**Kick-off: small six-axis bench arm**

Small workshops and technical schools want to load a mill or a test rig from a table, and the arms on the market cost more than the machine they would serve. We will build a small six-axis industrial arm for them, 20 a year.

What it must do:
- Carry 0.5 kg, gripper included, at the tool flange anywhere in its reach.
- Reach at least 550 mm from the shoulder axis to the tool flange, and turn at least 270° on its base.
- Turn at 60°/s at base and elbow, 45°/s at the shoulder, 90°/s at the next two axes and 120°/s at the tool.
- Place parts in nests whose lead-ins take up 2 mm of error.
- Work all day in a dry room of up to 30 °C, often holding a pose for minutes.
- Sink slowly after a stop or power cut, never fall freely.

What it must fit:
- The bench plate has four M8 threads on a 130 mm square. The base may take 300 x 200 mm of bench.
- One person lifts it into place: 16 kg at most.
- The control panel stands apart and supplies 24 V and 5 V. No wire may hang outside the moving arm, where a machine door could catch it.
- Customers fit their own grippers, which need 5 V at 0.5 A and one signal near the wrist.
- The cell is fenced. Nobody is within reach while the arm moves.

Materials and bought parts should stay under 1,500 euros an arm.

We are a 3D-printing workshop with a small machine room. Twenty arms a year pay for no moulds or casting patterns, and one fitter builds each arm.

## Design

**What the shoulder has to lift**

The worst case is the arm stretched out level. I choose an upper arm of 320 mm, a forearm axis 73.5 mm above the elbow, 250.7 mm to the wrist and 57 mm on to the flange. That gives 320 + √(73.5² + 250.7²) + 57 = 638 mm of reach. The payload alone asks 0.5 × 9.81 × 0.638 = 3.1 N m at the shoulder; with the arm's own weight I estimate 21.6 N m held and about 25 N m in motion. The arm mostly carries itself, so every motor I can keep near the shoulder helps.

The elbow sees 1.6 N m from the payload and, with 1.3 kg allowed for the forearm and 0.5 kg for the wrist, about 4.9 N m in all. The base lifts nothing. It swings about 1 kg m² (estimate), which to 60°/s in 0.25 s takes 4.2 N m.

**Torque for 1,500 euros**

Servomotors with strain-wave gears would do all this, but five such gears alone would use up the budget. Open-loop steppers are cheap and strong at low speed, and the shoulder motor needs only 45 × 27 / 6 = 203 rpm.

They still need reduction. A belt of 27:1 from an 18-tooth pulley wants a 486-tooth wheel, 773 mm across at 5 mm pitch. A cycloidal reducer gives 27:1 in one stage, 102 mm across, and spreads its load over many rollers, which suits plastic. I take five of these, printed and then milled where they fit. Each is a closed cartridge: motor plate, two half rings with steel pins and brass rollers, two discs half a turn apart, two carriers and a lid.

At 66% efficiency, and rounded down, stall torques are:
- J1: 1.2 N m × 25 × 0.66 = 19.8 N m
- J2: 2.4 × 27 × 0.66 = 42.7 N m
- J3: 1.2 × 15 × 0.66 = 11.8 N m
- J4: 0.42 × 11.85 × 0.66 = 3.2 N m
- J5: 0.42 × 11 × 0.66 = 3.0 N m

I rate them at 15, 31, 9, 2.5 and 2.3 N m running. At the shoulder the short 1.2 N m motor would stall at 21 N m and not lift the arm; the long motor on the 15:1 cartridge would stall at 24 N m, below what motion needs.

A 70 mm cartridge doesn't fit a slim wrist, so J6 is a bought motor with a 36 mm planetary gearbox of 19.19:1: 2.0 N m at stall, 1.5 running.

**Where the drives sit, and how the wires get past**

The wires must run inside, so the axes should be hollow. A drive in line with the base axis would block the way, and the 9 mm bundle would have to wind round it through 300°. I put the J1 drive 122 mm behind the axis, its motor hanging in the cable box, with a belt of 36 to 60 teeth to a hub with a 44 mm bore.

At the shoulder, a drive outside the yoke would stick out by 55 + 82 = 137 mm. Inside the arm's 164 mm barrel it fits, and bolts straight to the near cheek. The far side is then free for a pivot with a 26 mm bore. The elbow repeats this.

J4 turns a spindle with a 20 mm bore, belted from a drive below and behind it. The J5 motor and reducer are 80 mm long and can't sit in a 55 mm fork, so they lie across the forearm, 147.5 mm behind the wrist axis, with a belt to it. Homing switches and sensors sit beside the axes.

**Bearings and the load path**

Two 70 mm bore bearings in the base carry the arm, 34 mm apart between centres: 21.6 / 0.034 = 635 N each from the stretched arm, little for that size. The spindle's bearings are 67 mm apart and the wrist's 65 mm.

Screws in plastic lose their grip with time, so at J1 to J5 the torque passes every bolted joint from reducer to link through steel in reamed holes. J6, at 2 N m, relies on its screws, and the J1 drive's housing on its screws and two ribs of the base. At the shoulder, eight sleeves on a 36 mm circle pass the reducer's torque to the cheek: 42.7 / (8 × 0.018) = 297 N each at stall. The shoulder's ring pins also run 6 mm into plate and lid, because a 1.5 mm flange is a thin seat for this load.

**Material and process at 20 a year**

No moulds or patterns, and housings milled from aluminium would cost too much time and weight. The structure is printed in PETG. PLA would be cheaper, but softens near 60 °C, and the motors run warm. Large pieces have sparse infill, which keeps the mass down; reducer parts are solid.

Printing asks for one flat face on the bed and for bores upright, so the barrel is split in halves. The waist prints on its side, so that bending runs along its layers. Bearing seats, journals and lobes are cut after printing, and dowel holes reamed.

The exceptions are small. Eccentrics are turned from free-cutting steel, because a plastic bore would crush on the motor shaft's flat, and so are the shoulder's sleeves; the reducers' rollers are turned brass, the tool flange's hub aluminium.

**Belts that can be set**

The drives are dowelled in place, so they can't slide to tension a belt. Each belt gets 23 mm idlers on its back, in T-slots that let them press up to 3.5 mm deeper: two at J1 and J5, one at J4. The J1 belt runs open under the yoke; the fence makes that acceptable.

**Wires, panel and gripper**

The panel's two cables plug into a 25-pin connector for the 24 motor leads and a 15-pin one for signals. A board in the base spreads them out. Silicone wires are tied on each side of the joints, with plug pairs under the elbow cap and in the forearm. A three-way socket on the forearm serves the gripper.

**Building and mending it**

The fitter builds the five cartridges first, on the bench. The turned rollers are measured and sorted in steps of 0.01 mm, and each reducer gets the thickest with which its two discs still turn freely. Then come base, hub and yoke; the shoulder shells close on the waist and drop between the cheeks; elbow, forearm and wrist follow, and covers go on last. The J4 and J5 belts are reached under covers. The J1 belt is awkward: the arm is unplugged, its retainer undone through the hatch, and lifted off whole. Unplugged, nothing holds base, shoulder and elbow, so a brace must first lock upper arm and forearm to the yoke, and the yoke to the base until the arm comes off. It belongs on whenever the arm is unplugged, in building and carrying too.

**Check against the brief**

- Payload 0.5 kg: to be tested. By estimate the shoulder needs about 25 of its 31 N m, and the elbow 4.9 of its 9.
- Reach: met, 638 mm against 550. Base turn: met, 300° against 270°, with a stop 1° beyond each end.
- Speeds: to be tested. The ratios ask for 150 to 384 rpm, and stepper torque falls with speed.
- 2 mm nests: missed at full reach. With rollers as drawn, the shoulder's play of about 0.25° is 2.8 mm at 638 mm, and the other joints add theirs: the J1 belt's teeth alone have 0.4 mm of room in the hub's grooves, 48 mm from the axis, or 5 mm at full reach. Close in, or approached from one side, it may serve. Sorted rollers take up what they can of the reducers' share. The pulleys' grooves must also be narrowed to the belts' teeth, until all joints together leave at most 2 mm, or 0.18° seen from the shoulder; whether that can be reached, and at what friction, has to be measured.
- All-day work at 30 °C: to be tested. At rest the drivers halve the current; I estimate 20 K of warming. Motor 2 then holds 1.2 N m and needs 21.6 / 27 = 0.8. Slots cool the J1 to J5 motors. Moving, they take full current and four times the heat: without pauses 80 K, or 110 °C in that room, and PETG softens near 80 °C. The share of the day they may move has to be worked out, or current and cooling must change.
- Sinking: to be tested. There are no brakes; a relay in the panel shorts motors 2 and 3, for an estimated 6°/s. It leaves motors 4 and 5 open, so the wrist may drop; it must short them too.
- Base: met, 252 x 162 mm of 300 x 200 over drive housing and cable boss, without the cables' plugs. These have 200 − 82 − 58 = 60 mm beside the cable box, and must be chosen to fit. Bolts: met, four 9 mm holes on 130 mm.
- Mass: to be weighed. The arm's 14.5 kg leave 1.5 kg for the brace, which is carried with it, and for the wrist's cap.
- Lifting by one person: missed. Without the brace, the unplugged arm swings in the hands that carry it. The pose in which it is locked, and where the brace can grip the rounded arm, the yoke and the base, have to be worked out.
- 24 V: met, all drivers and sensors run on it. Gripper supply: not shown. The socket has 5 V, 0.5 A and one signal, but the arm's AWG26 wires take 2 × 1.46 m × 0.134 Ω/m × 0.5 A = 0.2 V, and the panel's cable takes more. The 5 V supply must be set higher by both.
- Wires inside: missed at the wrist. The leads of the tool's motor and sensor cross the open fork behind it, and a gripper's lead runs outside from the forearm's socket. A cap on the wrist must enclose the first, and the socket must move to the wrist, with a covered loop to the turning flange; room and the motor's cooling have to be worked out.
- Cost: not costed; the parts list has to be priced against the 1,500 euros. Printed reducers, steppers and the lack of encoders and brakes serve it.

Without encoders, a lost step goes unnoticed until the next homing. The arm has no seals, so it must stay dry.

Not yet in the model, and each holds up its release:
- the brace, for the hands of the fitter and of whoever lifts the arm into place
- the narrowed grooves, for the nests
- the wrist's cap and socket, for the machine door
- the relay's contacts for motors 4 and 5, so that the wrist sinks slowly too

design.py (build123d, millimetres) builds the pieces and their assembly, and ends with product, the parts list, where each made piece names the folder of its shop programs. Its other words: bodies: what moves as one, the first standing still; joins: how the copies of a body hold; joints: a tree, each at 0 in the pose drawn; couples: gears, screws, belts and cables; followers: pushed along until they touch; order: each copy with the way it comes from, and how far; show: about six seconds of the product at work; stands: false if it is held, hung or bolted down; mounted: what a wall, door or bench holds; yearly: how many are made in a year; spec: the ratings, loads, sizes and flows of such a product; drives: what moves each axis; tools: tool points with their payload; harnesses: wires and cables with their ends, holds and runs, cut to length. Part 1 of 4:

FILE: design.py
"""A printed six-axis bench arm with five cycloidal reducers and one planetary gearmotor."""
import math
from dataclasses import dataclass, replace
from functools import cache

from build123d import *


HERE, CUT = Location(), Mode.SUBTRACT
X, Y, Z = Vector(1, 0, 0), Vector(0, 1, 0), Vector(0, 0, 1)
SIDES = (-1, 1)
OVER = Rot(0, 180, 0)


def facing(origin, way, across=None):
    """A place whose z points along way."""
    return Plane(origin, x_dir=across or (Y if abs(Vector(way).X) > 0.9 else X), z_dir=way).location


def polar(radius, angle):
    return radius * math.cos(math.radians(angle)), radius * math.sin(math.radians(angle))


def circle(radius, angles, z=0, start=0):
    """Places on a circle, at the given angles or so many evenly spaced."""
    angles = [start + k * 360 / angles for k in range(angles)] if isinstance(angles, int) else angles
    return [Pos(*polar(radius, angle), z) for angle in angles]


def many(things):
    return things if isinstance(things, list) else [things]


def placed(frame, seats):
    return [frame * seat for seat in seats]


@dataclass
class Fixing:
    """Screws whose heads bear on the seats, z pointing outward. Their heat-set inserts begin grip below.
    They only hold the pieces together: torque passes by dowels in reamed holes."""
    d: float
    length: float
    grip: float
    seats: list
    insert: float = 6
    sunk: bool = False

    def on(self, frames):
        return replace(self, seats=[frame * seat for frame in many(frames) for seat in self.seats])


# ---------------------------------------------------------------- axes
SHOULDER_HEIGHT, UPPER_ARM, ELBOW_OFFSET, FOREARM, HAND = 236.82, 320, 73.5, 250.7, 57
POSE = {"J1": 0, "J2": -9, "J3": 24.5, "J4": 20, "J5": -32, "J6": -146}  # from upper arm upright, forearm level
LIMITS = {"J1": (-150, 150), "J2": (-55, 95), "J3": (-105, 75), "J4": (-135, 135), "J5": (-100, 100), "J6": (-180, 180)}
RATINGS = {"J1": (15, 19.8, 60), "J2": (31, 42.7, 45), "J3": (9, 11.8, 60), "J4": (2.5, 3.2, 90), "J5": (2.3, 3, 90),
           "J6": (1.5, 2, 120)}  # running and stall torque in N m, and degrees a second
HOME = {"J1": -149, "J2": -52, "J3": 72, "J4": -131, "J5": 96}  # where a target is over its sensor, or a cam at full lift

YOKE_FRAME = Rot(0, 0, POSE["J1"])
ARM_FRAME = YOKE_FRAME * Pos(0, 0, SHOULDER_HEIGHT) * Rot(0, POSE["J2"], 0)
ELBOW_FRAME = ARM_FRAME * Pos(0, 0, UPPER_ARM) * Rot(0, POSE["J3"], 0)
FOREARM_FRAME = ELBOW_FRAME * Pos(0, 0, ELBOW_OFFSET) * Rot(POSE["J4"], 0, 0)
WRIST_FRAME = FOREARM_FRAME * Pos(FOREARM, 0, 0) * Rot(0, POSE["J5"], 0)
FLANGE_FRAME = WRIST_FRAME * Rot(POSE["J6"], 0, 0) * facing((0, 0, 0), X)

# ---------------------------------------------------------------- standard parts
FIT = 0.2  # on the radius, where one print is pushed into another
# Bearing seats, journals, lobes and dowel holes are cut to size after printing. These fits are on the diameter.
PRESS, STEEL_PRESS = 0.04, 0.006  # in a print, and on steel (k5); dowel holes are reamed half of PRESS under size
SNUG, STEEL_SLIDE, RUNNING = 0.02, 0.01, 0.03  # a print pushed onto a dowel, a bearing slid onto steel (g6), a roller on its pin
LEAD = 0.5  # lead-in chamfer of seats and spigots
CAP_SCREW = {1.6: (3, 1.5), 2: (3.8, 1.5), 3: (5.5, 2.5), 4: (7, 3), 6: (10, 5)}  # ISO 4762: head, key
SUNK_HEAD, SUNK_DEPTH = 6.72, 1.86  # ISO 10642 M3
BUTTON_SCREW = {3: (5.7, 1.65, 2), 4: (7.6, 2.2, 2.5)}  # ISO 7380: head, its height, key
SET_SCREW, SET_SCREW_LENGTH = 4, 5  # ISO 4026
WASHER_M3, WASHER_M4, WASHER_M6 = (3.2, 7, 0.5), (4.3, 9, 0.8), (6.4, 12, 1.6)  # ISO 7089
LARGE_WASHER = (4.3, 12, 1)  # ISO 7093
SLOT_NUT_X, SLOT_NUT, SLOT_NUT_RIB, SLOT_NUT_BEVEL = (-4, 7.5), (8, 3.7), (4.8, 0.8), 1.3  # M4, for a 5 mm T-slot
CLEARANCE = {2: 2.4, 3: 3.4, 4: 4.5, 6: 6.6}  # ISO 273, medium
COUNTERBORE = {2: 4.4, 3: 6.2, 4: 8, 6: 14}
BEARINGS = {  # bore, outside, width, grams
    "624": (4, 13, 5, 3), "688": (8, 16, 5, 4), "6801": (12, 21, 5, 6), "6802": (15, 24, 5, 7),
    "6806": (30, 42, 7, 24), "6808": (40, 52, 7, 33), "6809": (45, 58, 7, 40), "6811": (55, 72, 9, 83), "6814": (70, 90, 10, 135)}
BELT_PITCH, BELT_WIDTH, BELT_BACK, BELT_LAND = 5, 10, 1.17, 0.57  # HTD 5M: back and land from the pitch line
BELT_TOOTH, PULLEY_GROOVE = (1.5, 2.05), (1.7, 2.2)  # HTD 5M: radius, depth


@dataclass(frozen=True)
class Stepper:
    """A NEMA frame: the flange lies on z = 0, the shaft points up, its flat is at +y and the socket at -y."""
    name: str
    side: float
    length: float
    holes: float
    pilot: float
    pilot_height: float
    shaft: float
    reach: float
    caps: tuple
    torque: float
    amps: float
    grams: int
    shaft_grams: int
    plug: str


NEMA23 = Stepper("Motor 23 short", 56.4, 56, 47.14, 38.1, 1.6, 8, 21, (5, 14), 1.2, 2.8, 675, 25, "JST XH 4")
NEMA23_LONG = replace(NEMA23, name="Motor 23 long", length=82, torque=2.4, amps=4, grams=1110, shaft_grams=35,
                      plug="JST VH 4")
NEMA17 = Stepper("Motor 17", 42.3, 40, 31, 22, 2, 5, 24, (8, 9), 0.42, 1.7, 272, 8, "JST PH 4")
MOTOR_CORNER, FLAT_DEPTH, FLAT_LENGTH, LEADS_FROM_BACK = 4, 0.5, 15, 5
PLUGS = {"JST VH 4": (15.8, 8.5, 7), "JST XH 4": (12.3, 5.7, 5), "JST PH 4": (9.8, 4.5, 5)}  # width, height, depth in the socket
SOCKET_WALL = 0.7
DSUB_HOLES = {25: 47.04, 15: 33.32}  # IEC 60807-3 D-sub, shells B and A: contacts, and the distance between the jack posts
DSUB_FLANGE, DSUB_SHELL, DSUB_BACK = (6, 12.5, 0.8), (-7.2, 9.2, 6), (-5.8, 10.7, 4.5)  # length beyond that distance, height, depth
DSUB_PITCH, DSUB_SLOPE, DSUB_PIN, DSUB_CUP = (2.77, 2.84), 10, 1, (1.5, 3)
JACK_POST, NUT_M3, M3_PITCH = (5, 6, 3.5), (3, 5.5, 2.4), 0.5  # M3: hexagon, stud and tapped depth; ISO 4032

# ---------------------------------------------------------------- cycloidal reducers
# Lobes, rollers and pins are packed with PTFE silicone grease. Each reducer has 0.25 to 0.4 degrees of play at its output.
RING_ROLLER, ROLLER_ROOM, RING_WEB = 6, 0.5, 1.2
LOBE_PLAY, ROLLER_PLAY = 0.01, 0.02  # off the lobes' flanks, and off an output roller's diameter
DISC_GAP = 1
ECCENTRIC_FOOT, FOOT_RELIEF, NOSE_SHOULDER, CAM_LEAD = 3, 0.2, 0.4, 0.3
NOSE_BEARING = "688"


@dataclass(frozen=True)
class Core:
    """What turns in a reducer. Heights are from the motor's flange."""
    name: str
    main_bearing: str
    cam_bearing: str
    throw: float
    collar: float
    floor: float
    ring: tuple
    lid: float
    face: float
    shoulder: float
    disc: float
    lip: float
    pins: int
    pin: tuple
    pin_circle: float
    hole: float
    screw: int
    screw_circle: float


@dataclass(frozen=True)
class Reducer:
    """A cartridge of motor plate, two half rings and lid. Four screws close it and four more hold it in its link.
    Four dowels run through it and stand out by the length key, to pass the ring's torque into the link.
    The ring pins reach beyond the half rings, into plate and lid, by pin_seat."""
    name: str
    core: Core
    motor: Stepper
    lobes: int
    pin_circle: float
    radius: float
    screw_circle: float
    closing: tuple
    mounting: tuple
    dowels: tuple
    dowel: tuple
    key: float = 5
    pin: float = 4
    pin_seat: float = 0
    sunk_mounting: bool = True


# At running torque a roller presses a lobe with 60 MPa at most, which stresses the PETG under it to 0.7 of its yield.
HEAVY = Core("Heavy", "6811", "6802", throw=0.9, collar=18, floor=6, ring=(15, 43), lid=54, face=55, shoulder=1.5, disc=11.5, lip=3.5,
             pins=8, pin=(6, 45), pin_circle=22.5, hole=9.5, screw=4, screw_circle=18)
LARGE = Core("Large", "6809", "6802", throw=1.2, collar=18, floor=4, ring=(11, 35), lid=44, face=45, shoulder=1.5, disc=9.5, lip=2,
             pins=8, pin=(4, 45), pin_circle=18, hole=8, screw=4, screw_circle=18)
SMALL = Core("Small", "6808", "6801", throw=1.2, collar=15, floor=6, ring=(13, 31), lid=39.5, face=40, shoulder=1.5, disc=6.5, lip=1.4,
             pins=6, pin=(3, 40), pin_circle=15.5, hole=7, screw=3, screw_circle=13)
R15 = Reducer("R15", LARGE, NEMA23, 15, 28.5, 39, 35, (70, 160, 250, 340), (20, 110, 200, 290), (8, 172, 188, 352), (4, 45))
R27 = Reducer("R27", HEAVY, NEMA23_LONG, 27, 41, 51, 47, (58, 122, 238, 302), (32, 148, 212, 328), (6, 174, 186, 354), (4, 60), key=8,
              pin_seat=6)  # the shoulder's ring pins bear in plate and lid, outside the main bearings
R11 = Reducer("R11", SMALL, NEMA17, 11, 25, 35, 31, (70, 110, 250, 290), (20, 160, 200, 340), (9, 171, 189, 351), (3, 40), pin=3,
              sunk_mounting=False)

# ---------------------------------------------------------------- belt stages, switches, sensors


@dataclass(frozen=True)
class Stage:
    """A belt from a reducer's pulley to one that lies centres away along -y. Idlers: at (±x, y), one on each of its sides."""
    axis: str
    length: int
    teeth: tuple
    centres: float
    idlers: tuple
    sides: tuple = SIDES

    @property
    def ratio(self):
        return self.teeth[1] / self.teeth[0]

    def idler_seats(self, belt):
        """Under each idler, with x pointing along its slot into the belt."""
        return [belt * Pos(side * self.idlers[0], self.idlers[1], -IDLER_DROP) * Rot(0, 0, 90 + 90 * side) for side in self.sides]


# The J1 drive stands 5 nearer the axis than the middle of its housing, where these teeth suit the 490 belt
J1_STAGE = Stage("J1", 490, (36, 60), 122, (45, -75.5))
J4_STAGE = Stage("J4", 285, (26, 28), 73.2, (23, -34), sides=(1,))  # one idler tensions the near span
J5_STAGE = Stage("J5", 430, (26, 26), 147.5, (20.3, -54))
PULLEY_FLANGE, PULLEY_RIM = 1.5, 1.2  # thickness, and height over the pitch line
DRIVE_GROOVE_AT = 90  # the angle of a drive pulley's first groove
IDLER_BEARING, IDLER_SCREW, IDLER_DROP, IDLER_TRAVEL = "624", (4, 20), 3, 3.5  # its seat lies so far under the belt
IDLER, IDLER_Z, IDLER_SLACK = 23, (2, 13.8), 1.5  # its roller is larger than the least 5M pulley, and can go back so far
T_SLOT, T_SLOT_LIP, T_SLOT_DEPTH, T_SLOT_BED = 5.2, 4, 9, 15
SWITCH_CASE, SWITCH_HOLES, SWITCH_HOLE, SWITCH_FOOT = (12.8, 6.5, 5.8), 6.5, 2, 1.5  # 13 x 6 microswitch
SWITCH_HINGE, SWITCH_LIFT, SWITCH_ARM, SWITCH_ROLLER = (-5.4, 5.3), 12.5, (10.8, 3.4), 4.8
SWITCH_TAGS, SWITCH_TAG_LENGTH, SWITCH_TRAVEL = 5.08, 3.5, 10.5
# A switch trips on its cam's ramp, and the dwell keeps it pressed as far as the axis can go. With its cover off, each switch is set
# in its screws' play so that the dwell presses it midway between switching point and stop.
CAM_RADIUS, WIDE_CAM_RADIUS, CAM_GAP, CAM_LIFT, CAM_RAMP, CAM_DWELL = 17, 24.5, 0.2, 1.8, 3, 70  # homing cams
SENSOR, SENSOR_LENGTH, SENSOR_TIP, SENSOR_TAIL, SENSOR_NUT = 8, 52, 4, 8, (13, 4)  # M8 x 1 inductive sensor
MOTOR_VENT = 4  # width of the slots that cool the J1 to J5 motors
SHORT_DOWEL, LINK_DOWEL, HUB_DOWEL = (4, 10), (4, 16), (6, 20)  # ISO 2338
STOP_LUG, STOP_HALF, STOP_GAP, OVERRUN = (5.5, 4), 10, 0.5, 1  # J1 and J4 meet a lug so many degrees beyond their limits
SADDLE, SADDLE_TUNNEL = (12, 5, 5), (5, 2.5)  # cable tie saddles

# ---------------------------------------------------------------- base
FOOT, FOOT_THICK, FOOT_CORNER, FOOT_HOLES, BOLT_HOLE = 160, 10, 5, 130, 9
DRUM, DRUM_BORE, DRUM_TOP, DRUM_LEDGE, DRUM_ROOM = 160, 148, 118.5, 58, 126
SIDE_LUG, SIDE_LUG_HOLES = (-39, 71), ((-20, 31), (-20, 56.5))
FRONT_LUG, FRONT_LUG_HOLES, LUG_HOLE_DEPTH = (35, 45), (23, 28), 30
BOX_REAR, BOX_HALF, BOX_TOP, BOX_WALL = -165, 58, 57, 5
WINDOW_X, WINDOW_Z = (-150, -89), (6, 47)
PASSAGE_HALF = 34  # from the box into the drum
PLATE_X, PLATE_TOP, PLATE_THICK = (BOX_REAR, -78), 53, 3
BOSS_AT, BOSS_ROOT, BOSS_FACE, BOSS_OUT, BOSS_BORE, BOSS_HOLES = (-119, 19.5), 21, 13.5, 82, 16, 22
BOSS_TIE = (13.5, 75)  # two holes in its crown, for a tie round the hose of the user's gripper
RIB_REAR, RIB_Y = -85, (30, 40)
HOUSING_AT, HOUSING_HALF, HOUSING_TOP, BELT_NOTCH = -127, 45, 106, 38
HOUSING_HOLES, HOUSING_HOLE = (-163, 17), (5, 10)
HATCH, LID, LID_THICK = 124, 146, 3  # underneath
BOARD, BOARD_THICK, BOARD_HOLES, BOARD_HEIGHT = (92, 72), 1.6, (83, 63), 7
TIE_BAR_X, TIE_BAR_Z = (10, 18), (34, 46)
J1_BEARING, J1_DECK, RIM_BORE, RIM_END = "6814", 102, 133, 124
HUB_BORE, HUB_TOP, RETAINER_THICK = 44, 119.5, 6
J1_SENSOR_CIRCLE, J1_TARGET_ANGLE, SENSING_GAP, J1_STOP_CIRCLE = 59, 70, 1, 70
BOX_VENTS, BOX_VENT_Z, BOX_VENT_PITCH = 9, (9, 48), 10  # in the rear wall
J1_PULLEY_HEIGHT = 18
J1_DRIVE = facing((-J1_STAGE.centres, 0, HOUSING_TOP - LARGE.lid), Z, Y)
J1_BELT = HOUSING_TOP + 2
J1_SENSOR = Rot(0, 0, J1_TARGET_ANGLE + HOME["J1"]) * Pos(J1_SENSOR_CIRCLE, 0) * Rot(0, 0, 30)
J1_IDLERS = J1_STAGE.idler_seats(J1_DRIVE * Pos(0, 0, J1_BELT - J1_DRIVE.position.Z))
IDLER_KEY_AT, IDLER_KEY_HOLE, IDLER_KEY_MOUTH = -65, 9, 144  # through the yoke's rear, which is turned over each idler to set it
HUB_DOWELS = circle(36, 2, HUB_TOP)
BASE_SADDLE = facing((TIE_BAR_X[0], 0, sum(TIE_BAR_Z) / 2), -X, Z)
INLET_SADDLE = Pos(-80, 25, 12) * Rot(0, 0, -45)  # grips the wires from the base's connectors
CONNECTORS = {name: (contacts, facing((-126, BOX_HALF, z), Y))
              for name, contacts, z in (("Motor connector", 25, 19), ("Signal connector", 15, 39))}  # in the far wall
JACK_WALL = 2.4  # under the nuts of their jack posts

RIM_SCREWS = Fixing(4, 12, 6.2, [facing((*polar(DRUM / 2 - 0.2, a), 111.5), (*polar(1, a), 0), Z) for a in range(-120, 121, 24)])
HOUSING_SCREWS = Fixing(3, 10, 4, [facing((-78, side * (RIB_Y[1] + 4), z), Y * side) for side in SIDES for z in (66, 81, 96)])
PLATE_SCREWS = Fixing(3, 8, PLATE_THICK, [facing((x, -BOX_HALF - PLATE_THICK, z), -Y) for x in (-157, -83) for z in (20.5, 42)], 4, True)
LID_SCREWS = Fixing(3, 8, LID_THICK, [seat * OVER for seat in circle(67, 4, start=45)], 5, True)
BOARD_SCREWS = Fixing(3, 6, BOARD_THICK, [Pos(i * BOARD_HOLES[0] / 2, j * BOARD_HOLES[1] / 2, BOARD_HEIGHT + BOARD_THICK)
                                          for i in SIDES for j in SIDES], 4)
RETAINER_SCREWS = Fixing(4, 12, RETAINER_THICK, [seat * OVER for seat in circle(28.5, 6, DRUM_LEDGE - RETAINER_THICK)])
SWITCH_SCREWS = Fixing(1.6, 8, SWITCH_CASE[2], circle(SWITCH_HOLES / 2, 2, SWITCH_CASE[2]), 3)

# ---------------------------------------------------------------- shoulder yoke
CHEEK_RADIUS, CHEEK_IN, CHEEK_OUT, CHEEK_ROUND, CHEEK_FOOT = 56, 83, 113, 28, 178
YOKE_FLOOR, YOKE_FLOOR_CORNER = 172, 10
YOKE_ROWS = [  # z, rear, front, half width, corner along x, corner along y
    (HUB_TOP, -80, 80, 80, 79, 79), (135, -77, 77, 89, 69, 69), (150, -69.5, 69.5, 101, 52, 52),
    (165, -60, 60, 110, 35, 35), (CHEEK_FOOT, -CHEEK_RADIUS, CHEEK_RADIUS, CHEEK_OUT, CHEEK_ROUND, CHEEK_ROUND)]
CHEEK_SPLIT, CHEEK_SPLIT_FOOT, CHEEK_ROOM, PIVOT_SEAT, CAM_ROOM = 100, 181, 110, 92, 62  # far cheek
SWITCH_BAY = ((0, 48), (198, 229))  # x, z
CHEEK_SLEEVE, CHEEK_GRIP, SLEEVE_KEY = (4.2, 6), 24, 5  # hollow dowels round the near cheek's screws, and their seats in the carrier
CHEEK_COUNTERBORE = WASHER_M4[1] + 2 * FIT  # it takes a washer under each screw's head
DUCT_HALF, DUCT_FLOOR = 12, 88
YOKE_DUCT = [(0, 124), (64, 124), (80, 135), (93, 150), (104, 166), (107, 180), (107, SHOULDER_HEIGHT), (PIVOT_SEAT, SHOULDER_HEIGHT),
             (PIVOT_SEAT, 203), (DUCT_FLOOR, 199), (DUCT_FLOOR, 175), (72, 162), (0, 162)]  # (y, z)
J2_BEARING, PIVOT_BEARING, PIVOT_BORE = "6809", "6808", 26  # at J2 and at J3
J2_SPIGOT, J2_CAM_END, J2_PIVOT_CIRCLE = 79, 97, 18
J2_PIVOT = facing((0, 0, SHOULDER_HEIGHT), Y)
YOKE_SADDLE = facing((0, DUCT_FLOOR, 192), Y, Z)
FLOOR_HOLES = circle(J1_SENSOR_CIRCLE, [J1_TARGET_ANGLE, -J1_TARGET_ANGLE, 180 - J1_TARGET_ANGLE, 180 + J1_TARGET_ANGLE])

YOKE_SCREWS = Fixing(6, 40, 32, circle(33.5, 4, HUB_TOP + 32, 45), 8)
TARGET_SCREW = Fixing(4, 8, 0, [FLOOR_HOLES[0] * Pos(0, 0, HUB_TOP + 4) * OVER], 8)
J2_PIVOT_SCREWS = Fixing(3, 16, 11, circle(J2_PIVOT_CIRCLE, 4, J2_SPIGOT + 11, 45), 5)
J2_PIVOT_DOWELS = [seat * OVER for seat in circle(J2_PIVOT_CIRCLE, 2, J2_SPIGOT)]
CHEEK_SCREWS = Fixing(3, 8, 3, [facing((side * 30, CHEEK_SPLIT + 3, z), Y) for side in SIDES for z in (192, 265)], 5)

# ---------------------------------------------------------------- upper arm, from J2
BARREL, BARREL_HALF = 112, 82
ARM_ROWS = [  # z, rear, front, half width, corner along x, corner along y
    (12, -54.7, 54.7, BARREL_HALF, 1, 1), (30, -53, 50.5, 81, 8, 10), (45, -53, 46, 77, 20, 17), (58, -54, 42.5, 68, 24, 15),
    (72, -56, 38.5, 60, 17, 13), (90, -59, 33.5, 56, 14, 12), (110, -62, 28.5, 55, 13, 11), (135, -66, 25, 58, 10, 9),
    (160, -68, 24, 62, 5, 5), (200, -70, 22, 62, 4, 4), (256, -64, 28, 62, 4, 4)]
WAIST_SPLIT, TENON_X, TENON_HALF, TENON_FOOT = 104, (-42, 16), 30, 63
CROTCH_CENTRE, CROTCH_HALF = 222, 53.5
CROTCH_DEPTHS = [(-75, 70), (-55, 63), (-25, 61), (5, 61), (18, 63), (30, 70)]  # x, depth
HORN_CENTRE, HORN_RADIUS = (-18, 186), 62
SPINE = [(0, UPPER_ARM), (-20.5, 240), (-21.5, 160.5)]  # middle line of prongs and covers
PRONG_FRAME = Pos(0, 0, UPPER_ARM) * Rot(0, 90, 0)  # prongs and their covers lie along x, from J3
PRONG_BEVEL, PRONG_IN, PRONG_OUT = 2.5, 57, 68
BLEND_RADIUS = 42  # each prong's lower end runs out into the waist
WAIST_BLEND, PRONG_BLEND = [(54.5, 14), (PRONG_IN, 9)], [(PRONG_IN, 9), (58, 9), (60, 6.5), (63, 4.3), (67, 2.5)]  # y, and how far it reaches down
COVER_RADIUS, COVER_OUT, COVER_ROUND, COVER_WALL, PANEL_RADIUS, PANEL_OUT = 45, 99, 16, 4, 28.5, 102
COVER_COLUMN = 10  # round each screw of a cover
COVER_LIP = 0.8  # the mouths of a cover's counterbores are rounded, as a knife edge doesn't print
COVER_HOLES = [(38, 310), (19, 233), (18, 156), (-36, 336), (-60, 245), (-61, 150)]
SHELL_END, SHELL_ROOM, SHELL_ROOM_AT = 71, 88, (3, 0, 5)
SHELL_VENTS, SHELL_VENT_Y = range(155, 291, 15), (12, 66)  # behind and under the barrel
ARM_DUCT_X = (-30, -8)
SHELL_DUCT = [(0, 30), (67, 30), (67, 46), (50, TENON_FOOT), (0, TENON_FOOT)]  # (y, z)
WAIST_DUCT = [(-6, 60), (30, 60), (16, 72), (16, 110), (38, 132), (58, 134), (58, 160), (28, 152), (-6, 120)]  # (y, z)
PRONG_PORT = (-19, 148, 26)  # x, z, diameter
J2_DRIVE = facing((0, HEAVY.face - CHEEK_IN, 0), -Y, -X)
J3_PIVOT = facing((0, 0, UPPER_ARM), Y)
J2_SWITCH_ANGLE, J3_SWITCH_ANGLE = 40, 60
SHELL_DOWELS = [facing((x, 0, z), -Y) for x, z in (polar(52, -50), polar(52, -130))]
PRONG_DOWELS = {side: [facing((x, side * PRONG_IN, 150), Y * side) for x in (-49, 7)] for side in SIDES}
WAIST_DOWELS = {side: [facing((x, side * TENON_HALF, z), Y * side) for x, z in ((-36, 81), (10, 83.5))] for side in SIDES}
SHELL_POST = ((-26, -20), (55.5, SHELL_END), (20, 34))
SHELL_SADDLE = facing((SHELL_POST[0][1], 60.5, 27), X, Z)
PRONG_SADDLES = [facing((-23, PRONG_OUT, 190), Y, Z), facing((-20, PRONG_OUT, 262), Y, Z)]

SHELL_SCREWS = Fixing(4, 50, 44, [facing((x, -44, z), -Y) for x, z in ((31, 56), (-46, 50))])
WAIST_SCREWS = Fixing(4, 30, 23, [facing((x, side * (TENON_HALF + 23), z), Y * side) for side in SIDES
                                  for x, z in ((-32, 90), (7, 93), (-30, 71), (10, 74))])
PRONG_SCREWS = {side: Fixing(4, 16, 8, [facing((x, side * (PRONG_IN + 8), z), Y * side) for x, z in
                                        ((-42, 134), (-1, 134), (-50, 166), (7, 166), (-48, 186), (2, 186))], 8) for side in SIDES}
COVER_SCREWS = {side: Fixing(3, 16, 12, [facing((x, side * (PRONG_OUT + 12), z), Y * side) for x, z in COVER_HOLES], 4) for side in SIDES}

# ---------------------------------------------------------------- elbow, from J3
ELBOW_HALF, ELBOW_REAR, ELBOW_RADIUS, ELBOW_TOP, ELBOW_ROUND, ELBOW_BOSS = 51, -65, 42, 116, 7, 56
BAY_HALF, BAY_FLOOR, BAY_SHELF, BAY_TOP, BAY_FRONT, BELT_BAY = 46, -38.5, 43, 111, 38, -43
BULKHEAD, J3_FACE = 10, -60
ELBOW_CROWN = (3, 0.5)  # at the rear and in front
CAP_ROWS = [  # x, bottom, top, half width, corner along z, corner along y, share of it at the bottom, crown
    (-142, -22, 28, 24, 9, 9, 1, 0.5), (-137, -27, 42, 31.5, 14, 14, 1, 0.5), (-125, -32, 62, 39.5, 22, 20, 1, 0.5),
    (-106, -38.5, 86, 45.5, 26, 24, 1, 1), (-80, -41.5, 108, 49, 18, 17, 0.8, 2),
    (ELBOW_REAR, -ELBOW_RADIUS, ELBOW_TOP, ELBOW_HALF, ELBOW_ROUND, ELBOW_ROUND, 0.1, ELBOW_CROWN[0])]
CAP_ROOM_ROWS = [
    (-139.5, -21.5, 29, 24, 8, 8), (-134, -25.5, 42, 30.5, 12, 12), (-123, -29.5, 60, 37, 20, 18), (-105, -36, 82.5, 42.5, 23, 21),
    (-80, -38.5, 104.5, 45.5, 17, 16), (ELBOW_REAR + 1, BAY_FLOOR, 112, 47, 5, 5)]
VENTS, VENT_FRONT, VENT_WIDTH, VENT_IN = ((71, -108), (55, -117), (39.5, -126)), -69, 4, 24  # (z, rear end)
REAR_VENT, REAR_VENT_AT, REAR_VENT_RIM = (52, 16), (-144, 6), 2
ELBOW_VENTS, ELBOW_VENT_Y, CAP_VENTS, CAP_VENT_X = range(-38, -5, 8), (0, 40), range(-16, 17, 8), (-128, -102)  # underneath
BLISTER_X, BLISTER_Z, BLISTER_OUT = (-93, -38), (-17, 16), 53
CAP_TAB, CAP_TAB_IN = (-76, -55), 39
J4_BEARING, SPINDLE_BORE, BLOCK_REAR, BLOCK_EAR, SPINDLE_X = "6809", 20, -36, (-51, 36, 6.5), (-33, 45)
POST_IN, POST_HALF, POST_THICK = 24.5, 17, 10
J4_SWITCH_ANGLE, J4_GROOVE_AT, J4_STOP_CIRCLE = 35, 101.2, 30.5
J3_DRIVE = facing((0, J3_FACE + LARGE.face, 0), -Y, -Z)
J4_DRIVE = facing((-97, 0, ELBOW_OFFSET - J4_STAGE.centres), X, -Y)
J4_FACE = J4_DRIVE.position.X + SMALL.face
J4_BELT = J4_DRIVE * Pos(0, 0, SMALL.face + PULLEY_FLANGE)
J4_IDLERS = [seat * Pos(0, 0, BELT_WIDTH + 2 * IDLER_DROP) * Rot(180, 0, 0)
             for seat in J4_STAGE.idler_seats(J4_BELT)]  # on the belt bay's front wall, and set from behind with the cap off
J4_AXIS = facing((0, 0, ELBOW_OFFSET), X)
ELBOW_PIVOT = facing((0, 0, 0), Y)
ELBOW_SADDLE = facing((-52, BAY_HALF, 24), -Y, -X)

BLOCK_ROW = 56.5
BLOCK_SADDLE = facing((BLOCK_EAR[0], -BLOCK_EAR[1] - SADDLE[1] / 2, BLOCK_ROW), -X, Z)
BLOCK_SCREWS = Fixing(3, 8, 2 + FIT, [facing((x, side * (BAY_HALF + 2), BLOCK_ROW), Y * side) for side in SIDES for x in range(-46, 31, 19)], 5)
CAP_SCREWS = Fixing(3, 8, 2, [facing((-60, side * (BAY_HALF + 2), z), Y * side) for side in SIDES for z in (35, 101)], 5)
J3_PIVOT_SCREWS = Fixing(3, 10, ELBOW_BOSS - ELBOW_HALF, circle(36.5, 4, ELBOW_BOSS, 45), 5, True)
J4_DRIVE_SCREWS = Fixing(3, 45, SMALL.lid + WASHER_M3[2],
                         [J4_DRIVE * seat * OVER for seat in circle(R11.screw_circle, R11.mounting, -WASHER_M3[2])], 5)
J4_PULLEY_SCREWS = Fixing(3, 30, SPINDLE_X[0] - J4_FACE, [seat * OVER for seat in circle(15, 4, J4_FACE)])
SPINDLE_SCREWS = Fixing(4, 50, 44, [seat * OVER for seat in circle(16.2, 4, SPINDLE_X[1] - 44, 45)])
J4_PULLEY_DOWELS = circle(18, 2, SPINDLE_X[0], 20)
SPINDLE_DOWELS = circle(18, 2, SPINDLE_X[1], 90)

# ---------------------------------------------------------------- forearm, along J4
FORE_ROOT, FORE_CREASE, FORE_HALF_HEIGHT, FORE_TIP_AT, FORE_TIP = 43, 102, 40, 247.5, 29.5
FORE_HALF, FORE_OUT, FORE_WALL, FORE_ROUND = 36, 52, 2.4, {-1: 12, 1: 6}
NOTCH_REAR, NOTCH_HALF, NOTCH_CORNER = 166, 27.5, 12
PORT_AT, PORT_SIZE, PORT_SEAT, PORT_TOP = 157, (58, 16), 42, 49
PORT_WELL, PORT_SOCKET = ((151.5, 162.5), (-14, 8), (0, 30)), (2.6, 8, 8.5)
CHAMBER = [(55, -26), (62, -35), (132, -35), (140, -24), (162.5, -24), (162.5, 24), (140, 24), (132, 35), (62, 35), (55, 26)]
ROOT_DUCT = [(54, 10), (59, 9), (64, 2), (65, -6), (76, -8), (76, -20), (55, -20), (54, -10)]  # (x, y)
ROOT_RIB = ((76, 79.5), (-30, -11), (-8, 8))
J5_BEARING, J5_BORE, J5_CIRCLE, J5_SPIGOT, J5_CAM_END, J5_SWITCH_ANGLE = "6806", 11, 10.5, 25.5, 42.5, 205
J5_DRIVE = facing((FOREARM - J5_STAGE.centres, FORE_HALF - SMALL.face, 0), Y, -Z)
J5_BELT, J5_FLANGE = FORE_HALF + PULLEY_FLANGE, 1.1
J5_IDLERS = J5_STAGE.idler_seats(J5_DRIVE * Pos(0, 0, SMALL.face + PULLEY_FLANGE))
FORE_VENTS, FORE_VENT_Y = range(70, 127, 8), (-32, -14)  # underneath
ALONG = facing((0, 0, 0), X)
ROOT_SADDLE = facing((ROOT_RIB[0][0], -21, 0), -X, -Y)
FORK_SADDLE, FORK_WELL = facing((195, SADDLE[2] - FORE_HALF, 8), -Y), (10, 19, 2)  # sunk flush

FORE_HOLES = [(x, up * z) for x, z in ((52, 34), (142, 30.5), (224, 25)) for up in SIDES]
FORE_SCREWS = {side: Fixing(3, grip + 4, grip, [facing((x, side * (FORE_HALF + grip), z), Y * side) for x, z in FORE_HOLES], 5)
               for side, grip in ((-1, 8), (1, 12))}
PORT_SCREWS = Fixing(2, 8, 4, [Pos(PORT_AT, 24, PORT_SEAT + 4)], 4)
PORT_PEG, PORT_PEG_SIZE = Pos(PORT_AT, -21, PORT_SEAT), (5, 3)  # under the cap's near end
J5_PULLEY_SCREWS = Fixing(3, 25, 20, circle(J5_CIRCLE, 4, J5_SPIGOT + 20, 45), 5)
J5_PIVOT_SCREWS = Fixing(3, 20, 15, circle(J5_CIRCLE, 4, J5_SPIGOT + 15, 45), 5)
J5_DOWELS = [seat * OVER for seat in circle(J5_CIRCLE, 2, J5_SPIGOT, 90)]

# ---------------------------------------------------------------- wrist and flange, from J5
WRIST, WRIST_X, WRIST_PAD, WRIST_WALL, WRIST_MOUTH = 54, (-20, 49.5), 36, 4, 44
BRACKET_X, BRACKET_TOP, BRACKET_FLANK, BRACKET_FOOT, J6_SENSOR_HEIGHT = (13, 39), 9, 26, 15, 37
BRACKET_GROOVE, BRACKET_GROOVE_DEPTH = (25.5, 28), 1.5
GEARBOX, GEARBOX_X, GEARBOX_PILOT, GEARBOX_HOLES, GEARBOX_SHAFT = 36, (2, 37), 22, 28, 6
NEMA14_SIDE, NEMA14_BACK, WRIST_SLOT = 35.2, -32, 3.5
FLANGE, FLANGE_THICK, FLANGE_CIRCLES = 57, 7, (21, 45)
FLANGE_HUB, FLANGE_HUB_Z, HUB_SET_SCREW = 30, (42, HAND - FLANGE_THICK), 8
TAB_REACH, TAB_ROOT, TAB_THICK, TAB_TARGET = 41, (14, 24), 5.5, 35
SET_SCREW_AT = sum(FLANGE_HUB_Z) / 2
GEARBOX_SCREWS = Fixing(3, 8, WRIST_WALL, circle(GEARBOX_HOLES / 2, 4, GEARBOX_X[1] + WRIST_WALL, 45), sunk=True).on(ALONG)
HUB_SCREWS = Fixing(3, 12, FLANGE_HUB_Z[1] - FLANGE_HUB_Z[0], [seat * OVER for seat in circle(FLANGE_CIRCLES[0] / 2, 6, FLANGE_HUB_Z[0])], 4, True)
TAB_SCREW = Fixing(3, 4, 0, [Pos(0, TAB_TARGET, HAND - TAB_THICK) * OVER], 4)  # its head is the sensor's target
TOOL_INSERTS = Fixing(3, 0, 0, [seat * OVER for seat in circle(FLANGE_CIRCLES[1] / 2, 6, HAND - FLANGE_THICK)], 4)
WRIST_SADDLE = Pos(WRIST_X[0] - SADDLE[0] / 2, -22, -6.7)
J6_SENSOR = facing((0, 0, J6_SENSOR_HEIGHT), X)
WRIST_SIDES = {side: facing((0, 0, 0), Y * side) for side in SIDES}


# ================================================================ modelling helpers
def block(x, y, z, mode=Mode.ADD):
    """A box between two values on each axis."""
    with Locations((sum(x) / 2, sum(y) / 2, sum(z) / 2)):
        Box(*(abs(b - a) for a, b in (x, y, z)), mode=mode)


def boss(seats, d, z0, z1, mode=Mode.ADD):
    """A cylinder from z0 to z1 along the z of each seat."""
    with Locations(*[seat * Pos(0, 0, (z0 + z1) / 2) for seat in many(seats)]):
        Cylinder(d / 2, abs(z1 - z0), mode=mode)


def bore(seats, d, z0, z1):
    boss(seats, d, z0, z1, CUT)


def tube(inside, outside, z0, z1):
    with BuildPart() as sleeve:
        boss(HERE, outside, z0, z1)
        bore(HERE, inside, z0, z1)
    return sleeve.part


def turned(profile, seat=HERE, mode=Mode.ADD):
    """A profile of (radius, z) revolved about the z of the seat."""
    with BuildPart(mode=Mode.PRIVATE) as ring:
        with BuildSketch(Plane.XZ):
            Polygon(*profile, align=None)
        revolve(axis=Axis.Z)
    add([place * ring.part for place in many(seat)], mode=mode)


def across(sketch, y0, y1, mode=Mode.ADD):
    """A sketch in (x, z), extruded from y0 to y1."""
    extrude(Plane.XZ.offset(-y0) * sketch, abs(y1 - y0), dir=(0, y1 - y0, 0), mode=mode)


def upright(sketch, z0, z1, mode=Mode.ADD):
    """A sketch in (x, y), extruded from z0 to z1."""
    extrude(Plane.XY.offset(z0) * sketch, abs(z1 - z0), dir=(0, 0, z1 - z0), mode=mode)


def pocket(seat, d, mouth, floor):
    """A round pocket with a lead-in at its mouth."""
    lead = math.copysign(LEAD, floor - mouth)
    turned([(0, mouth), (d / 2 + LEAD, mouth), (d / 2, mouth + lead), (d / 2, floor), (0, floor)], seat, CUT)


def flared_bore(d, z0, z1, flare0, flare1, seat=HERE):
    """A way for wires, with both mouths eased."""
    turned([(0, z0), (d / 2 + flare0, z0), (d / 2, z0 + flare0), (d / 2, z1 - flare1), (d / 2 + flare1, z1), (0, z1)], seat, CUT)


def outermost(builder, side):
    """The edges of the face that lies furthest toward that side."""
    return builder.faces().sort_by(Axis((0, 0, 0), Y * side))[-1].edges()


def screw_holes(fixing, head_room=0):
    """The clearance holes of a fixing, counterbored head_room deep."""
    bore(fixing.seats, CLEARANCE[fixing.d], -fixing.grip - 0.3, 0)
    if fixing.sunk:
        turned([(0, 1), (SUNK_HEAD / 2, 1), (SUNK_HEAD / 2, 0), (0, -SUNK_HEAD / 2)], fixing.seats, CUT)
    if head_room:
        bore(fixing.seats, COUNTERBORE[fixing.d], 0, head_room)


def insert_hole(thread):
    return thread + 1


def insert_holes(fixing, spare=1):
    """The holes for a fixing's heat-set inserts, with room under the screw's tip."""
    bore(fixing.seats, insert_hole(fixing.d), -max(fixing.grip + fixing.insert, fixing.length) - spare, -fixing.grip + 0.3)


def dowel_hole(d, pressed):
    return d - PRESS / 2 if pressed else d + SNUG


def dowel_holes(seats, dowel, pressed):
    """Half of each dowel is pressed in behind its seat; the next piece is pushed onto the other half."""
    d, length = dowel
    pocket(seats, dowel_hole(d, pressed), 0, (length / 2 + LEAD) * (-1 if pressed else 1))


def journal(bearing):
    """The radius of the shaft in a bearing."""
    return (BEARINGS[bearing][0] + PRESS) / 2


def housing_bore(bearing):
    return BEARINGS[bearing][1] - PRESS


def shoulders(bearing):
    """Radii of the shoulders for a bearing's inner and outer ring."""
    inside, outside = BEARINGS[bearing][:2]
    step = max(1.4, (outside - inside) / 8)
    return inside / 2 + step, outside / 2 - step


def pitch_radius(teeth):
    return teeth * BELT_PITCH / (2 * math.pi)


def pulley_outline(teeth, start):
    """An HTD 5M pulley, with a groove at the angle start."""
    tip, (groove, depth) = pitch_radius(teeth) - BELT_LAND, PULLEY_GROOVE
    with BuildSketch() as outline:
        Circle(tip)
        with PolarLocations(tip - depth + groove + 1, teeth, start):
            SlotCenterToCenter(2, 2 * groove, mode=CUT)
    return outline.sketch


def lengthwise(sketch, x0, x1, mode=Mode.ADD):
    """A sketch in (y, z), extruded from x0 to x1."""
    extrude(Plane.YZ.offset(x0) * sketch, abs(x1 - x0), dir=(x1 - x0, 0, 0), mode=mode)


def polygon(points):
    with BuildSketch() as outline:
        Polygon(*points, align=None)
    return outline.sketch


def hexagon(flats):
    with BuildSketch() as outline:
        RegularPolygon(flats / 2, 6, major_radius=False)
    return outline.sketch


def rounded(width, height, corner, centre=(0, 0)):
    with BuildSketch() as outline:
        with Locations(centre):
            RectangleRounded(width, height, corner)
    return outline.sketch


def slot(start, end, width):
    with BuildSketch() as outline:
        SlotCenterPoint((Vector(start) + Vector(end)) / 2, end, width)
    return outline.sketch


def arch(centre, radius, foot):
    """A half circle on straight legs that go down to foot."""
    x, z = centre
    with BuildSketch() as outline:
        with BuildLine():
            Polyline((x - radius, z), (x - radius, foot), (x + radius, foot), (x + radius, z))
            ThreePointArc((x + radius, z), (x, z + radius), (x - radius, z))
        make_face()
    return outline.sketch


def even(rows, count):
    """Rows at even steps, on curves that pass through the given ones and never overshoot them."""
    steps = [b[0] - a[0] for a, b in zip(rows, rows[1:])]
    rates = [[(v - u) / h for u, v in zip(a, b)] for a, b, h in zip(rows, rows[1:], steps)]
    slopes = [rates[0], *([2 * p * q / (p + q) if p * q > 0 else 0 for p, q in zip(a, b)] for a, b in zip(rates, rates[1:])), rates[-1]]
    out = []
    for i in range(count):
        s, k = i * sum(steps) / (count - 1), 0
        while k < len(steps) - 1 and s > steps[k]:
            s, k = s - steps[k], k + 1
        t, h = s / steps[k], steps[k]
        out.append([(1 + 2 * t) * (1 - t) ** 2 * a + t * (1 - t) ** 2 * h * p + t * t * (3 - 2 * t) * b + t * t * (t - 1) * h * q
                    for a, b, p, q in zip(rows[k], rows[k + 1], slopes[k], slopes[k + 1])])
    return out


def cross_section(level, low, high, half, corner_x, corner_y, low_share=1, rise=0):
    """A rectangle with elliptical corners; its high side may be crowned."""
    low_x, low_y = corner_x * low_share, corner_y * low_share
    corners = [((high, half - corner_y), (high, half), (high - corner_x, half)), ((low + low_x, half), (low, half), (low, half - low_y)),
               ((low, low_y - half), (low, -half), (low + low_x, -half)), ((high - corner_x, -half), (high, -half), (high, corner_y - half))]
    edges = []
    for corner, following in zip(corners, corners[1:] + corners[:1]):
        edges.append(Edge.make_bezier(*[(*p, level) for p in corner], weights=[1, math.sqrt(0.5), 1]))
        edges.append(Edge.make_line((*corner[2], level), (*following[0], level)))
    if rise:
        edges[-1] = Edge.make_bezier(edges[-1] @ 0, (high + 2 * rise, 0, level), edges[-1] @ 1)
    return Wire(edges)


def sculpted(rows, count, plane=Plane.XY):
    """A smooth solid lofted through the rows."""
    return Solid.make_loft([plane * cross_section(*row) for row in even(rows, count)])


def tie_saddle(seats):
    """A bridge for a cable tie: the bundle lies on it along the seat's x."""
    bottom = (Align.CENTER, Align.CENTER, Align.MIN)
    with Locations(*many(seats)):
        Box(*SADDLE, align=bottom)
        Box(SADDLE_TUNNEL[0], SADDLE[1], SADDLE_TUNNEL[1], align=bottom, mode=CUT)


def cartridge_seat(reducer, drive, mouth, wall):
    """The bore for a reducer, the opening for its motor in the wall behind, and the inserts and dowels that hold it."""
    motor, (plug, _, socket) = reducer.motor, PLUGS[reducer.motor.plug]
    pocket(drive, 2 * (reducer.radius + FIT), mouth, 0)
    extrude(drive * rounded(motor.side + 1.2, motor.side + 1.2, 3), -wall, mode=CUT)
    extrude(drive * rounded(plug + 2.6, 2 * socket + 2, 1, (0, -motor.side / 2)), -wall, mode=CUT)
    insert_holes(mounting_screws(reducer).on(drive))
    dowel_holes(*key_dowels(reducer, drive * OVER), pressed=False)


def idler_bed():
    return slot((-IDLER_TRAVEL, 0), (IDLER_TRAVEL, 0), T_SLOT_BED)


def t_slots(seats):
    """The groove in which an idler's nut slides, and the window at its inner end through which the nut goes in."""
    start, end, width = SLOT_NUT_X[0] - IDLER_TRAVEL, SLOT_NUT_X[1] + IDLER_TRAVEL, SLOT_NUT[0] + 2 * FIT
    window = end + SLOT_NUT_X[1] - SLOT_NUT_X[0] + 2 * FIT
    with BuildPart(mode=Mode.PRIVATE) as groove:
        upright(idler_bed(), 0, IDLER_DROP)
        block((start, end), (-T_SLOT / 2, T_SLOT / 2), (-T_SLOT_LIP, 0))
        block((start, end), (-width / 2, width / 2), (-T_SLOT_DEPTH, -T_SLOT_LIP))
        block((end, window), (-width / 2, width / 2), (-T_SLOT_DEPTH, 0))
        block((0, window), (-width / 2, width / 2), (0, IDLER_DROP))
    add([seat * groove.part for seat in seats], mode=CUT)


def bearing_seat(axis, size, mouth, floor, back):
    """A seat with a shoulder for the outer ring, and a hole through to the back of the wall."""
    pocket(axis, housing_bore(size), mouth, floor)
    bore(axis, 2 * shoulders(size)[1], floor, back)


def switch_seat(axis, z, angle, cam_radius):
    """The place of a switch on the face at z, with its roller just clear of the cam at that angle."""
    roller = Vector(SWITCH_HINGE) + Vector(SWITCH_ARM).rotate(Axis.Z, SWITCH_LIFT)
    return axis * Rot(0, 0, angle + 90) * Pos(-roller.X, -roller.Y - SWITCH_ROLLER / 2 - cam_radius - CAM_GAP, z)

def cam_outline(axis):
    """A disc with a ramp up to a dwell. The dwell begins under the switch's roller when the axis is at home."""
    radius, switch, sense = {"J2": (WIDE_CAM_RADIUS, J2_SWITCH_ANGLE, 1), "J3": (CAM_RADIUS, J3_SWITCH_ANGLE, 1),
                             "J4": (WIDE_CAM_RADIUS, J4_SWITCH_ANGLE, 1), "J5": (CAM_RADIUS, J5_SWITCH_ANGLE, -1)}[axis]
    mid = switch - sense * (HOME[axis] + math.copysign(CAM_DWELL / 2, HOME[axis]))
    dwell = [polar(radius + CAM_LIFT, mid + k * CAM_DWELL / 2) for k in (-1, 0, 1)]
    feet = [polar(radius, mid + side * (CAM_DWELL / 2 + math.degrees(CAM_RAMP / radius))) for side in SIDES]
    with BuildSketch() as outline:
        with BuildLine():
            Line(feet[0], dwell[0])
            ThreePointArc(*dwell)
            Line(dwell[2], feet[1])
            ThreePointArc(feet[1], polar(radius, mid + 180), feet[0])
        make_face()
    return outline.sketch


def stop_arc(seat, radius, half_angle, gap=0, mode=Mode.ADD):
    """A gabled rib round the seat's z, to both sides of its x. With a gap, it is the groove in which such a rib runs."""
    half, height = STOP_LUG[0] / 2 + gap, STOP_LUG[1] + gap / 2
    with BuildPart(mode=Mode.PRIVATE) as rib:
        with BuildSketch(Plane.XZ), Locations((radius, 0)):
            Polygon((-half, 0), (half, 0), (half, height), (1, height + half - 1), (-1, height + half - 1), (-half, height), align=None)
        revolve(axis=Axis.Z, revolution_arc=2 * half_angle)
    add(seat * Rot(0, 0, -half_angle) * rib.part, mode=mode)


def stop_groove(seat, radius, axis):
    """Its ends keep the axis from winding up the wires."""
    stop_arc(seat, radius, LIMITS[axis][1] + OVERRUN + STOP_HALF, STOP_GAP, CUT)


def stub_axle(bearing, spigot, shoulder, outer):
    """The profile of what passes through a bearing into the next link, and of its shoulder."""
    seat, collar = journal(bearing), shoulders(bearing)[0]
    return [(0, spigot), (seat - LEAD, spigot), (seat, spigot + LEAD), (seat, shoulder), (collar, shoulder), (collar, outer), (0, outer)]


J2_SWITCH = switch_seat(J2_PIVOT, PIVOT_SEAT, J2_SWITCH_ANGLE, WIDE_CAM_RADIUS)
J3_SWITCH = switch_seat(J3_PIVOT, PRONG_OUT, J3_SWITCH_ANGLE, CAM_RADIUS)
J4_SWITCH = switch_seat(facing(J4_AXIS.position, -X), -BLOCK_REAR, -J4_SWITCH_ANGLE, WIDE_CAM_RADIUS)
J5_SWITCH = switch_seat(Pos(FOREARM, 0, 0) * WRIST_SIDES[-1], FORE_HALF, J5_SWITCH_ANGLE, CAM_RADIUS)


# ================================================================ cycloidal reducers
def motor_screws(reducer):
    """NEMA 23 is screwed through its flange; NEMA 17 has tapped holes."""
    motor = reducer.motor
    corners = circle(motor.holes / math.sqrt(2), 4, start=45)
    if motor is not NEMA17:
        return Fixing(4, 10, motor.caps[0], [seat * Pos(0, 0, -motor.caps[0]) * OVER for seat in corners], insert=5)
    return Fixing(3, 6, 2.5, [seat * Pos(0, 0, 2.5) for seat in corners])


def closing_screws(reducer):
    bottom, top = reducer.core.ring
    length = 5 * math.ceil((top - bottom) / 5) + 10
    return Fixing(3, length, length - 6, circle(reducer.screw_circle, reducer.closing, bottom + length - 6))


def mounting_screws(reducer):
    """From the lid right through the cartridge, into the link behind the motor plate."""
    grip = reducer.core.face - 5 if reducer.sunk_mounting else reducer.core.lid
    return Fixing(3, math.ceil(grip) + 5, grip, circle(reducer.screw_circle, reducer.mounting, grip), insert=5)


def output_screws(core, length):
    """They hold a pulley or the next link to the front carrier."""
    grip = length - 6
    return Fixing(core.screw, length, grip, circle(core.screw_circle, core.pins, core.face + grip))


def carrier_inserts(core):
    """In the J2 carrier they lie under the ends of the cheek's sleeves."""
    return output_screws(core, 10).on(Pos(0, 0, -SLEEVE_KEY if core is HEAVY else 0))


def output_pins(core):
    """They are pressed through both carriers, flush with the rear one. Except at J2 they stand out in front, and drive the next piece."""
    return circle(core.pin_circle, core.pins, start=180 / core.pins)


def driving_pins(core, drive=HERE):
    """The ends of the output pins, as seats and size of dowels."""
    d, length = core.pin
    return [drive * pin * Pos(0, 0, core.face) for pin in output_pins(core)], (d, 2 * (core.floor + length - core.face))


def middle(core):
    return sum(core.ring) / 2


def case_dowels(reducer, z=0):
    return circle(reducer.screw_circle, reducer.dowels, z)


def key_dowels(reducer, face):
    """The ends of the case dowels that stand out of that face, as seats and size of dowels."""
    return [face * seat for seat in case_dowels(reducer)], (reducer.dowel[0], 2 * reducer.key)


def case_holes(reducer, z0, z1, pressed=False):
    """For the dowels and the mounting screws."""
    flared_bore(dowel_hole(reducer.dowel[0], pressed), z0, z1, CAM_LEAD, CAM_LEAD, case_dowels(reducer))
    bore(circle(reducer.screw_circle, reducer.mounting), CLEARANCE[3], z0, z1)


def pilot_bore(motor):
    return motor.pilot + FIT


def motor_plate(reducer):
    core, radius = reducer.core, reducer.radius
    pilot, lip = pilot_bore(reducer.motor) / 2, shoulders(core.main_bearing)[1]
    with BuildPart() as plate:
        turned([(pilot, LEAD), (pilot + LEAD, 0), (radius - LEAD, 0), (radius, LEAD), (radius, core.ring[0]), (pilot, core.ring[0])])
        pocket(HERE, housing_bore(core.main_bearing), core.ring[0], core.floor)
        bore(HERE, 2 * lip, core.floor - 0.8, core.floor)
        case_holes(reducer, 0, core.ring[0], pressed=True)
        ring_pin_seats(reducer, core.ring[0], pressed=True)
        insert_holes(closing_screws(reducer))
        if reducer.motor is NEMA17:
            screw_holes(motor_screws(reducer), 4)
        else:
            insert_holes(motor_screws(reducer))
    return plate.part


def ring_pins(reducer, z=0):
    return circle(reducer.pin_circle, reducer.lobes + 1, z)


def ring_pin_seats(reducer, face, pressed):
    """Blind holes for the ends of the ring pins: they are pressed into the plate, and the lid is pushed onto them."""
    if reducer.pin_seat:
        dowel_holes(ring_pins(reducer, face), (reducer.pin, 2 * reducer.pin_seat), pressed)


def pin_ring(reducer):
    """Two of these lie face to face. Their flanges hold both ends of the pins, on which the rollers turn clear of the wall."""
    core = reducer.core
    bottom, flange, top = core.ring[0], core.ring[0] + core.shoulder, middle(core)
    foot, inside = reducer.pin_circle - reducer.pin / 2 - RING_WEB, reducer.pin_circle + ROLLER_ROOM
    with BuildPart() as ring:
        turned([(foot, bottom), (reducer.radius, bottom), (reducer.radius, top), (inside, top), (inside, flange), (foot, flange)])
        bore(ring_pins(reducer), RING_ROLLER + 2 * ROLLER_ROOM, flange, top)
        bore(ring_pins(reducer), dowel_hole(reducer.pin, pressed=True), bottom, flange)
        bore(circle(reducer.screw_circle, reducer.closing), CLEARANCE[3], bottom, top)
        case_holes(reducer, bottom, top)
    return ring.part


def reducer_lid(reducer):
    core, radius = reducer.core, reducer.radius
    width, lip = BEARINGS[core.main_bearing][2], shoulders(core.main_bearing)[1]
    with BuildPart() as lid:
        turned([(lip, core.ring[1]), (radius, core.ring[1]), (radius, core.lid - LEAD), (radius - LEAD, core.lid), (lip, core.lid)])
        pocket(HERE, housing_bore(core.main_bearing), core.ring[1], core.ring[1] + width)
        case_holes(reducer, core.ring[1], core.lid)
        ring_pin_seats(reducer, core.ring[1], pressed=False)
        screw_holes(closing_screws(reducer))
        for fixing, angles in [(closing_screws(reducer), reducer.closing)] + [(mounting_screws(reducer), reducer.mounting)] * reducer.sunk_mounting:
            with BuildSketch(Plane.XY.offset(fixing.seats[0].position.Z)):  # the heads lie in notches of the rim
                with Locations(*[Rot(0, 0, angle) * Pos(reducer.screw_circle + 3, 0) for angle in angles]):
                    SlotCenterToCenter(6, COUNTERBORE[3])
            extrude(amount=width, mode=CUT)
    return lid.part


def lobe_points(reducer, steps):
    """On the curve parallel to the rollers' epitrochoid: so many to a lobe, from the hollow at +x onward."""
    throw, pins, points = reducer.core.throw, reducer.lobes + 1, []
    for k in range(steps * reducer.lobes):
        angle = 360 * k / (steps * reducer.lobes)
        angle -= 30 / reducer.lobes * math.sin(math.radians(reducer.lobes * angle))  # closer in the hollows
        pin = Vector(polar(reducer.pin_circle, angle)) - Vector(polar(throw, pins * angle))
        normal = Vector(polar(reducer.pin_circle, angle)) - Vector(polar(throw * pins, pins * angle))
        points.append(pin - normal.normalized() * (RING_ROLLER / 2 + LOBE_PLAY))
    return points


def cycloid_disc(reducer):
    """The side with the lip, which faces the other disc, lies on z = 0."""
    core, points = reducer.core, lobe_points(reducer, 24)
    with BuildPart() as disc:
        with BuildSketch():
            with BuildLine():
                Spline(*points, periodic=True)
            make_face()
            Circle(shoulders(core.cam_bearing)[1], mode=CUT)
            with Locations(*output_pins(core)):
                Circle(core.hole / 2, mode=CUT)
        extrude(amount=-core.disc)
        pocket(HERE, housing_bore(core.cam_bearing), -core.disc, -core.lip)
    return disc.part


def collar_face(core, side):
    return middle(core) + side * (DISC_GAP / 2 + core.lip)


def eccentric_profiles(core):
    """Nose, front cam and rear cam: the x of each one's axis, and its (radius, z) from the free end to the shoulder.
    Only the rear cam's bearing is pressed on, before the eccentric meets the motor; the other two slide on."""
    (cam, _, width, _), (nose, _, nose_width, _) = BEARINGS[core.cam_bearing], BEARINGS[NOSE_BEARING]
    tight, easy, foot = (cam + STEEL_PRESS) / 2, (cam - STEEL_SLIDE) / 2, cam / 2 - FOOT_RELIEF
    nose, neck = (nose - STEEL_SLIDE) / 2, nose / 2 + NOSE_SHOULDER
    rear, front, root = collar_face(core, -1), collar_face(core, 1), core.ring[1] - core.shoulder
    tip = root + nose_width
    return [(0, [(nose - LEAD, tip), (nose, tip - LEAD), (nose, root), (neck, root), (neck, front + width)]),
            (-core.throw, [(easy - CAM_LEAD, front + width), (easy, front + width - CAM_LEAD), (easy, front)]),
            (core.throw, [(foot - LEAD, ECCENTRIC_FOOT), (foot, ECCENTRIC_FOOT + LEAD), (foot, rear - width - LEAD), (tight, rear - width),
                          (tight, rear)])]


def set_screw_height(motor):
    """The whole screw lies over the shaft's flat, 1 clear of its end."""
    return motor.reach - FLAT_LENGTH + SET_SCREW / 2 + 1


def eccentric(core, motor):
    """Steel, with two cams half a turn apart. A set screw bears on the motor shaft's flat; the nose runs in the front carrier."""
    radius, depth = motor.shaft / 2, motor.reach + 1
    with BuildPart() as shaft:
        boss(HERE, core.collar, collar_face(core, -1), collar_face(core, 1))
        for x, profile in eccentric_profiles(core):
            turned([(0, profile[0][1]), *profile, (0, profile[-1][1])], Pos(x, 0))
        turned([(0, 0), (radius, 0), (radius, depth), (0, depth + radius * math.tan(math.radians(20)))], mode=CUT)
        bore(facing((0, 0, set_screw_height(motor)), X), SET_SCREW, 0, core.collar)
    return shaft.part


def d_section(d):
    """A shaft with its flat at +y."""
    with BuildSketch() as section:
        Circle(d / 2)
        with Locations((0, d - FLAT_DEPTH)):
            Rectangle(d, d, mode=CUT)
    return section.sketch


def carrier_bore(core):
    """The rear carrier passes over the rear cam's bearing."""
    return BEARINGS[core.cam_bearing][1] + 3


def rear_carrier(core):
    seat, collar = journal(core.main_bearing), shoulders(core.main_bearing)[0]
    hole, top = carrier_bore(core) / 2, core.ring[0] + core.shoulder
    with BuildPart() as carrier:
        turned([(hole, core.floor), (seat - LEAD, core.floor), (seat, core.floor + LEAD), (seat, core.ring[0]), (collar, core.ring[0]),
                (collar, top), (hole, top)])
        pocket(output_pins(core), dowel_hole(core.pin[0], pressed=True), top, core.floor)
    return carrier.part


def front_carrier(core):
    seat, collar = journal(core.main_bearing), shoulders(core.main_bearing)[0]
    under, nose_width = core.ring[1] - core.shoulder, BEARINGS[NOSE_BEARING][2]
    with BuildPart() as carrier:
        turned([(0, under), (collar, under), (collar, core.ring[1]), (seat, core.ring[1]), (seat, core.face - LEAD),
                (seat - LEAD, core.face), (0, core.face)])
        pocket(HERE, housing_bore(NOSE_BEARING), under, under + nose_width)
        bore(HERE, 2 * shoulders(NOSE_BEARING)[1], under, under + nose_width + 1)
        pocket(output_pins(core), dowel_hole(core.pin[0], pressed=True), under, core.face)
        insert_holes(carrier_inserts(core))
        if core is HEAVY:
            pocket(circle(core.screw_circle, core.pins), CHEEK_SLEEVE[1], core.face, core.face - SLEEVE_KEY)
    return carrier.part


def sleeve(inside, outside, length):
    with BuildPart() as bush:
        add(tube(inside, outside, 0, length))
        chamfer(bush.edges().filter_by(GeomType.CIRCLE).group_by(SortBy.RADIUS)[-1], CAM_LEAD)
    return bush.part


def roller_length(core):
    return core.ring[1] - core.ring[0] - 2 * core.shoulder - ROLLER_ROOM


def roller(core):
    """It turns on an output pin, and rolls round a hole of each disc."""
    return sleeve(core.pin[0] + RUNNING, core.hole - 2 * core.throw - ROLLER_PLAY, roller_length(core))


def ring_roller(reducer):
    """It turns on a ring pin, so that the lobes roll and don't rub."""
    return sleeve(reducer.pin + RUNNING, RING_ROLLER, roller_length(reducer.core))


def make_r15_motor_plate():
    return motor_plate(R15)


def make_r15_ring():
    return pin_ring(R15)


def make_r15_roller():
    return ring_roller(R15)


def make_r15_lid():
    return reducer_lid(R15)


def make_r15_disc():
    return cycloid_disc(R15)


def make_r27_motor_plate():
    return motor_plate(R27)


def make_r27_ring():
    return pin_ring(R27)


def make_r27_roller():
    return ring_roller(R27)


def make_r27_lid():
    return reducer_lid(R27)


def make_r27_disc():
    return cycloid_disc(R27)


def make_r11_motor_plate():
    return motor_plate(R11)
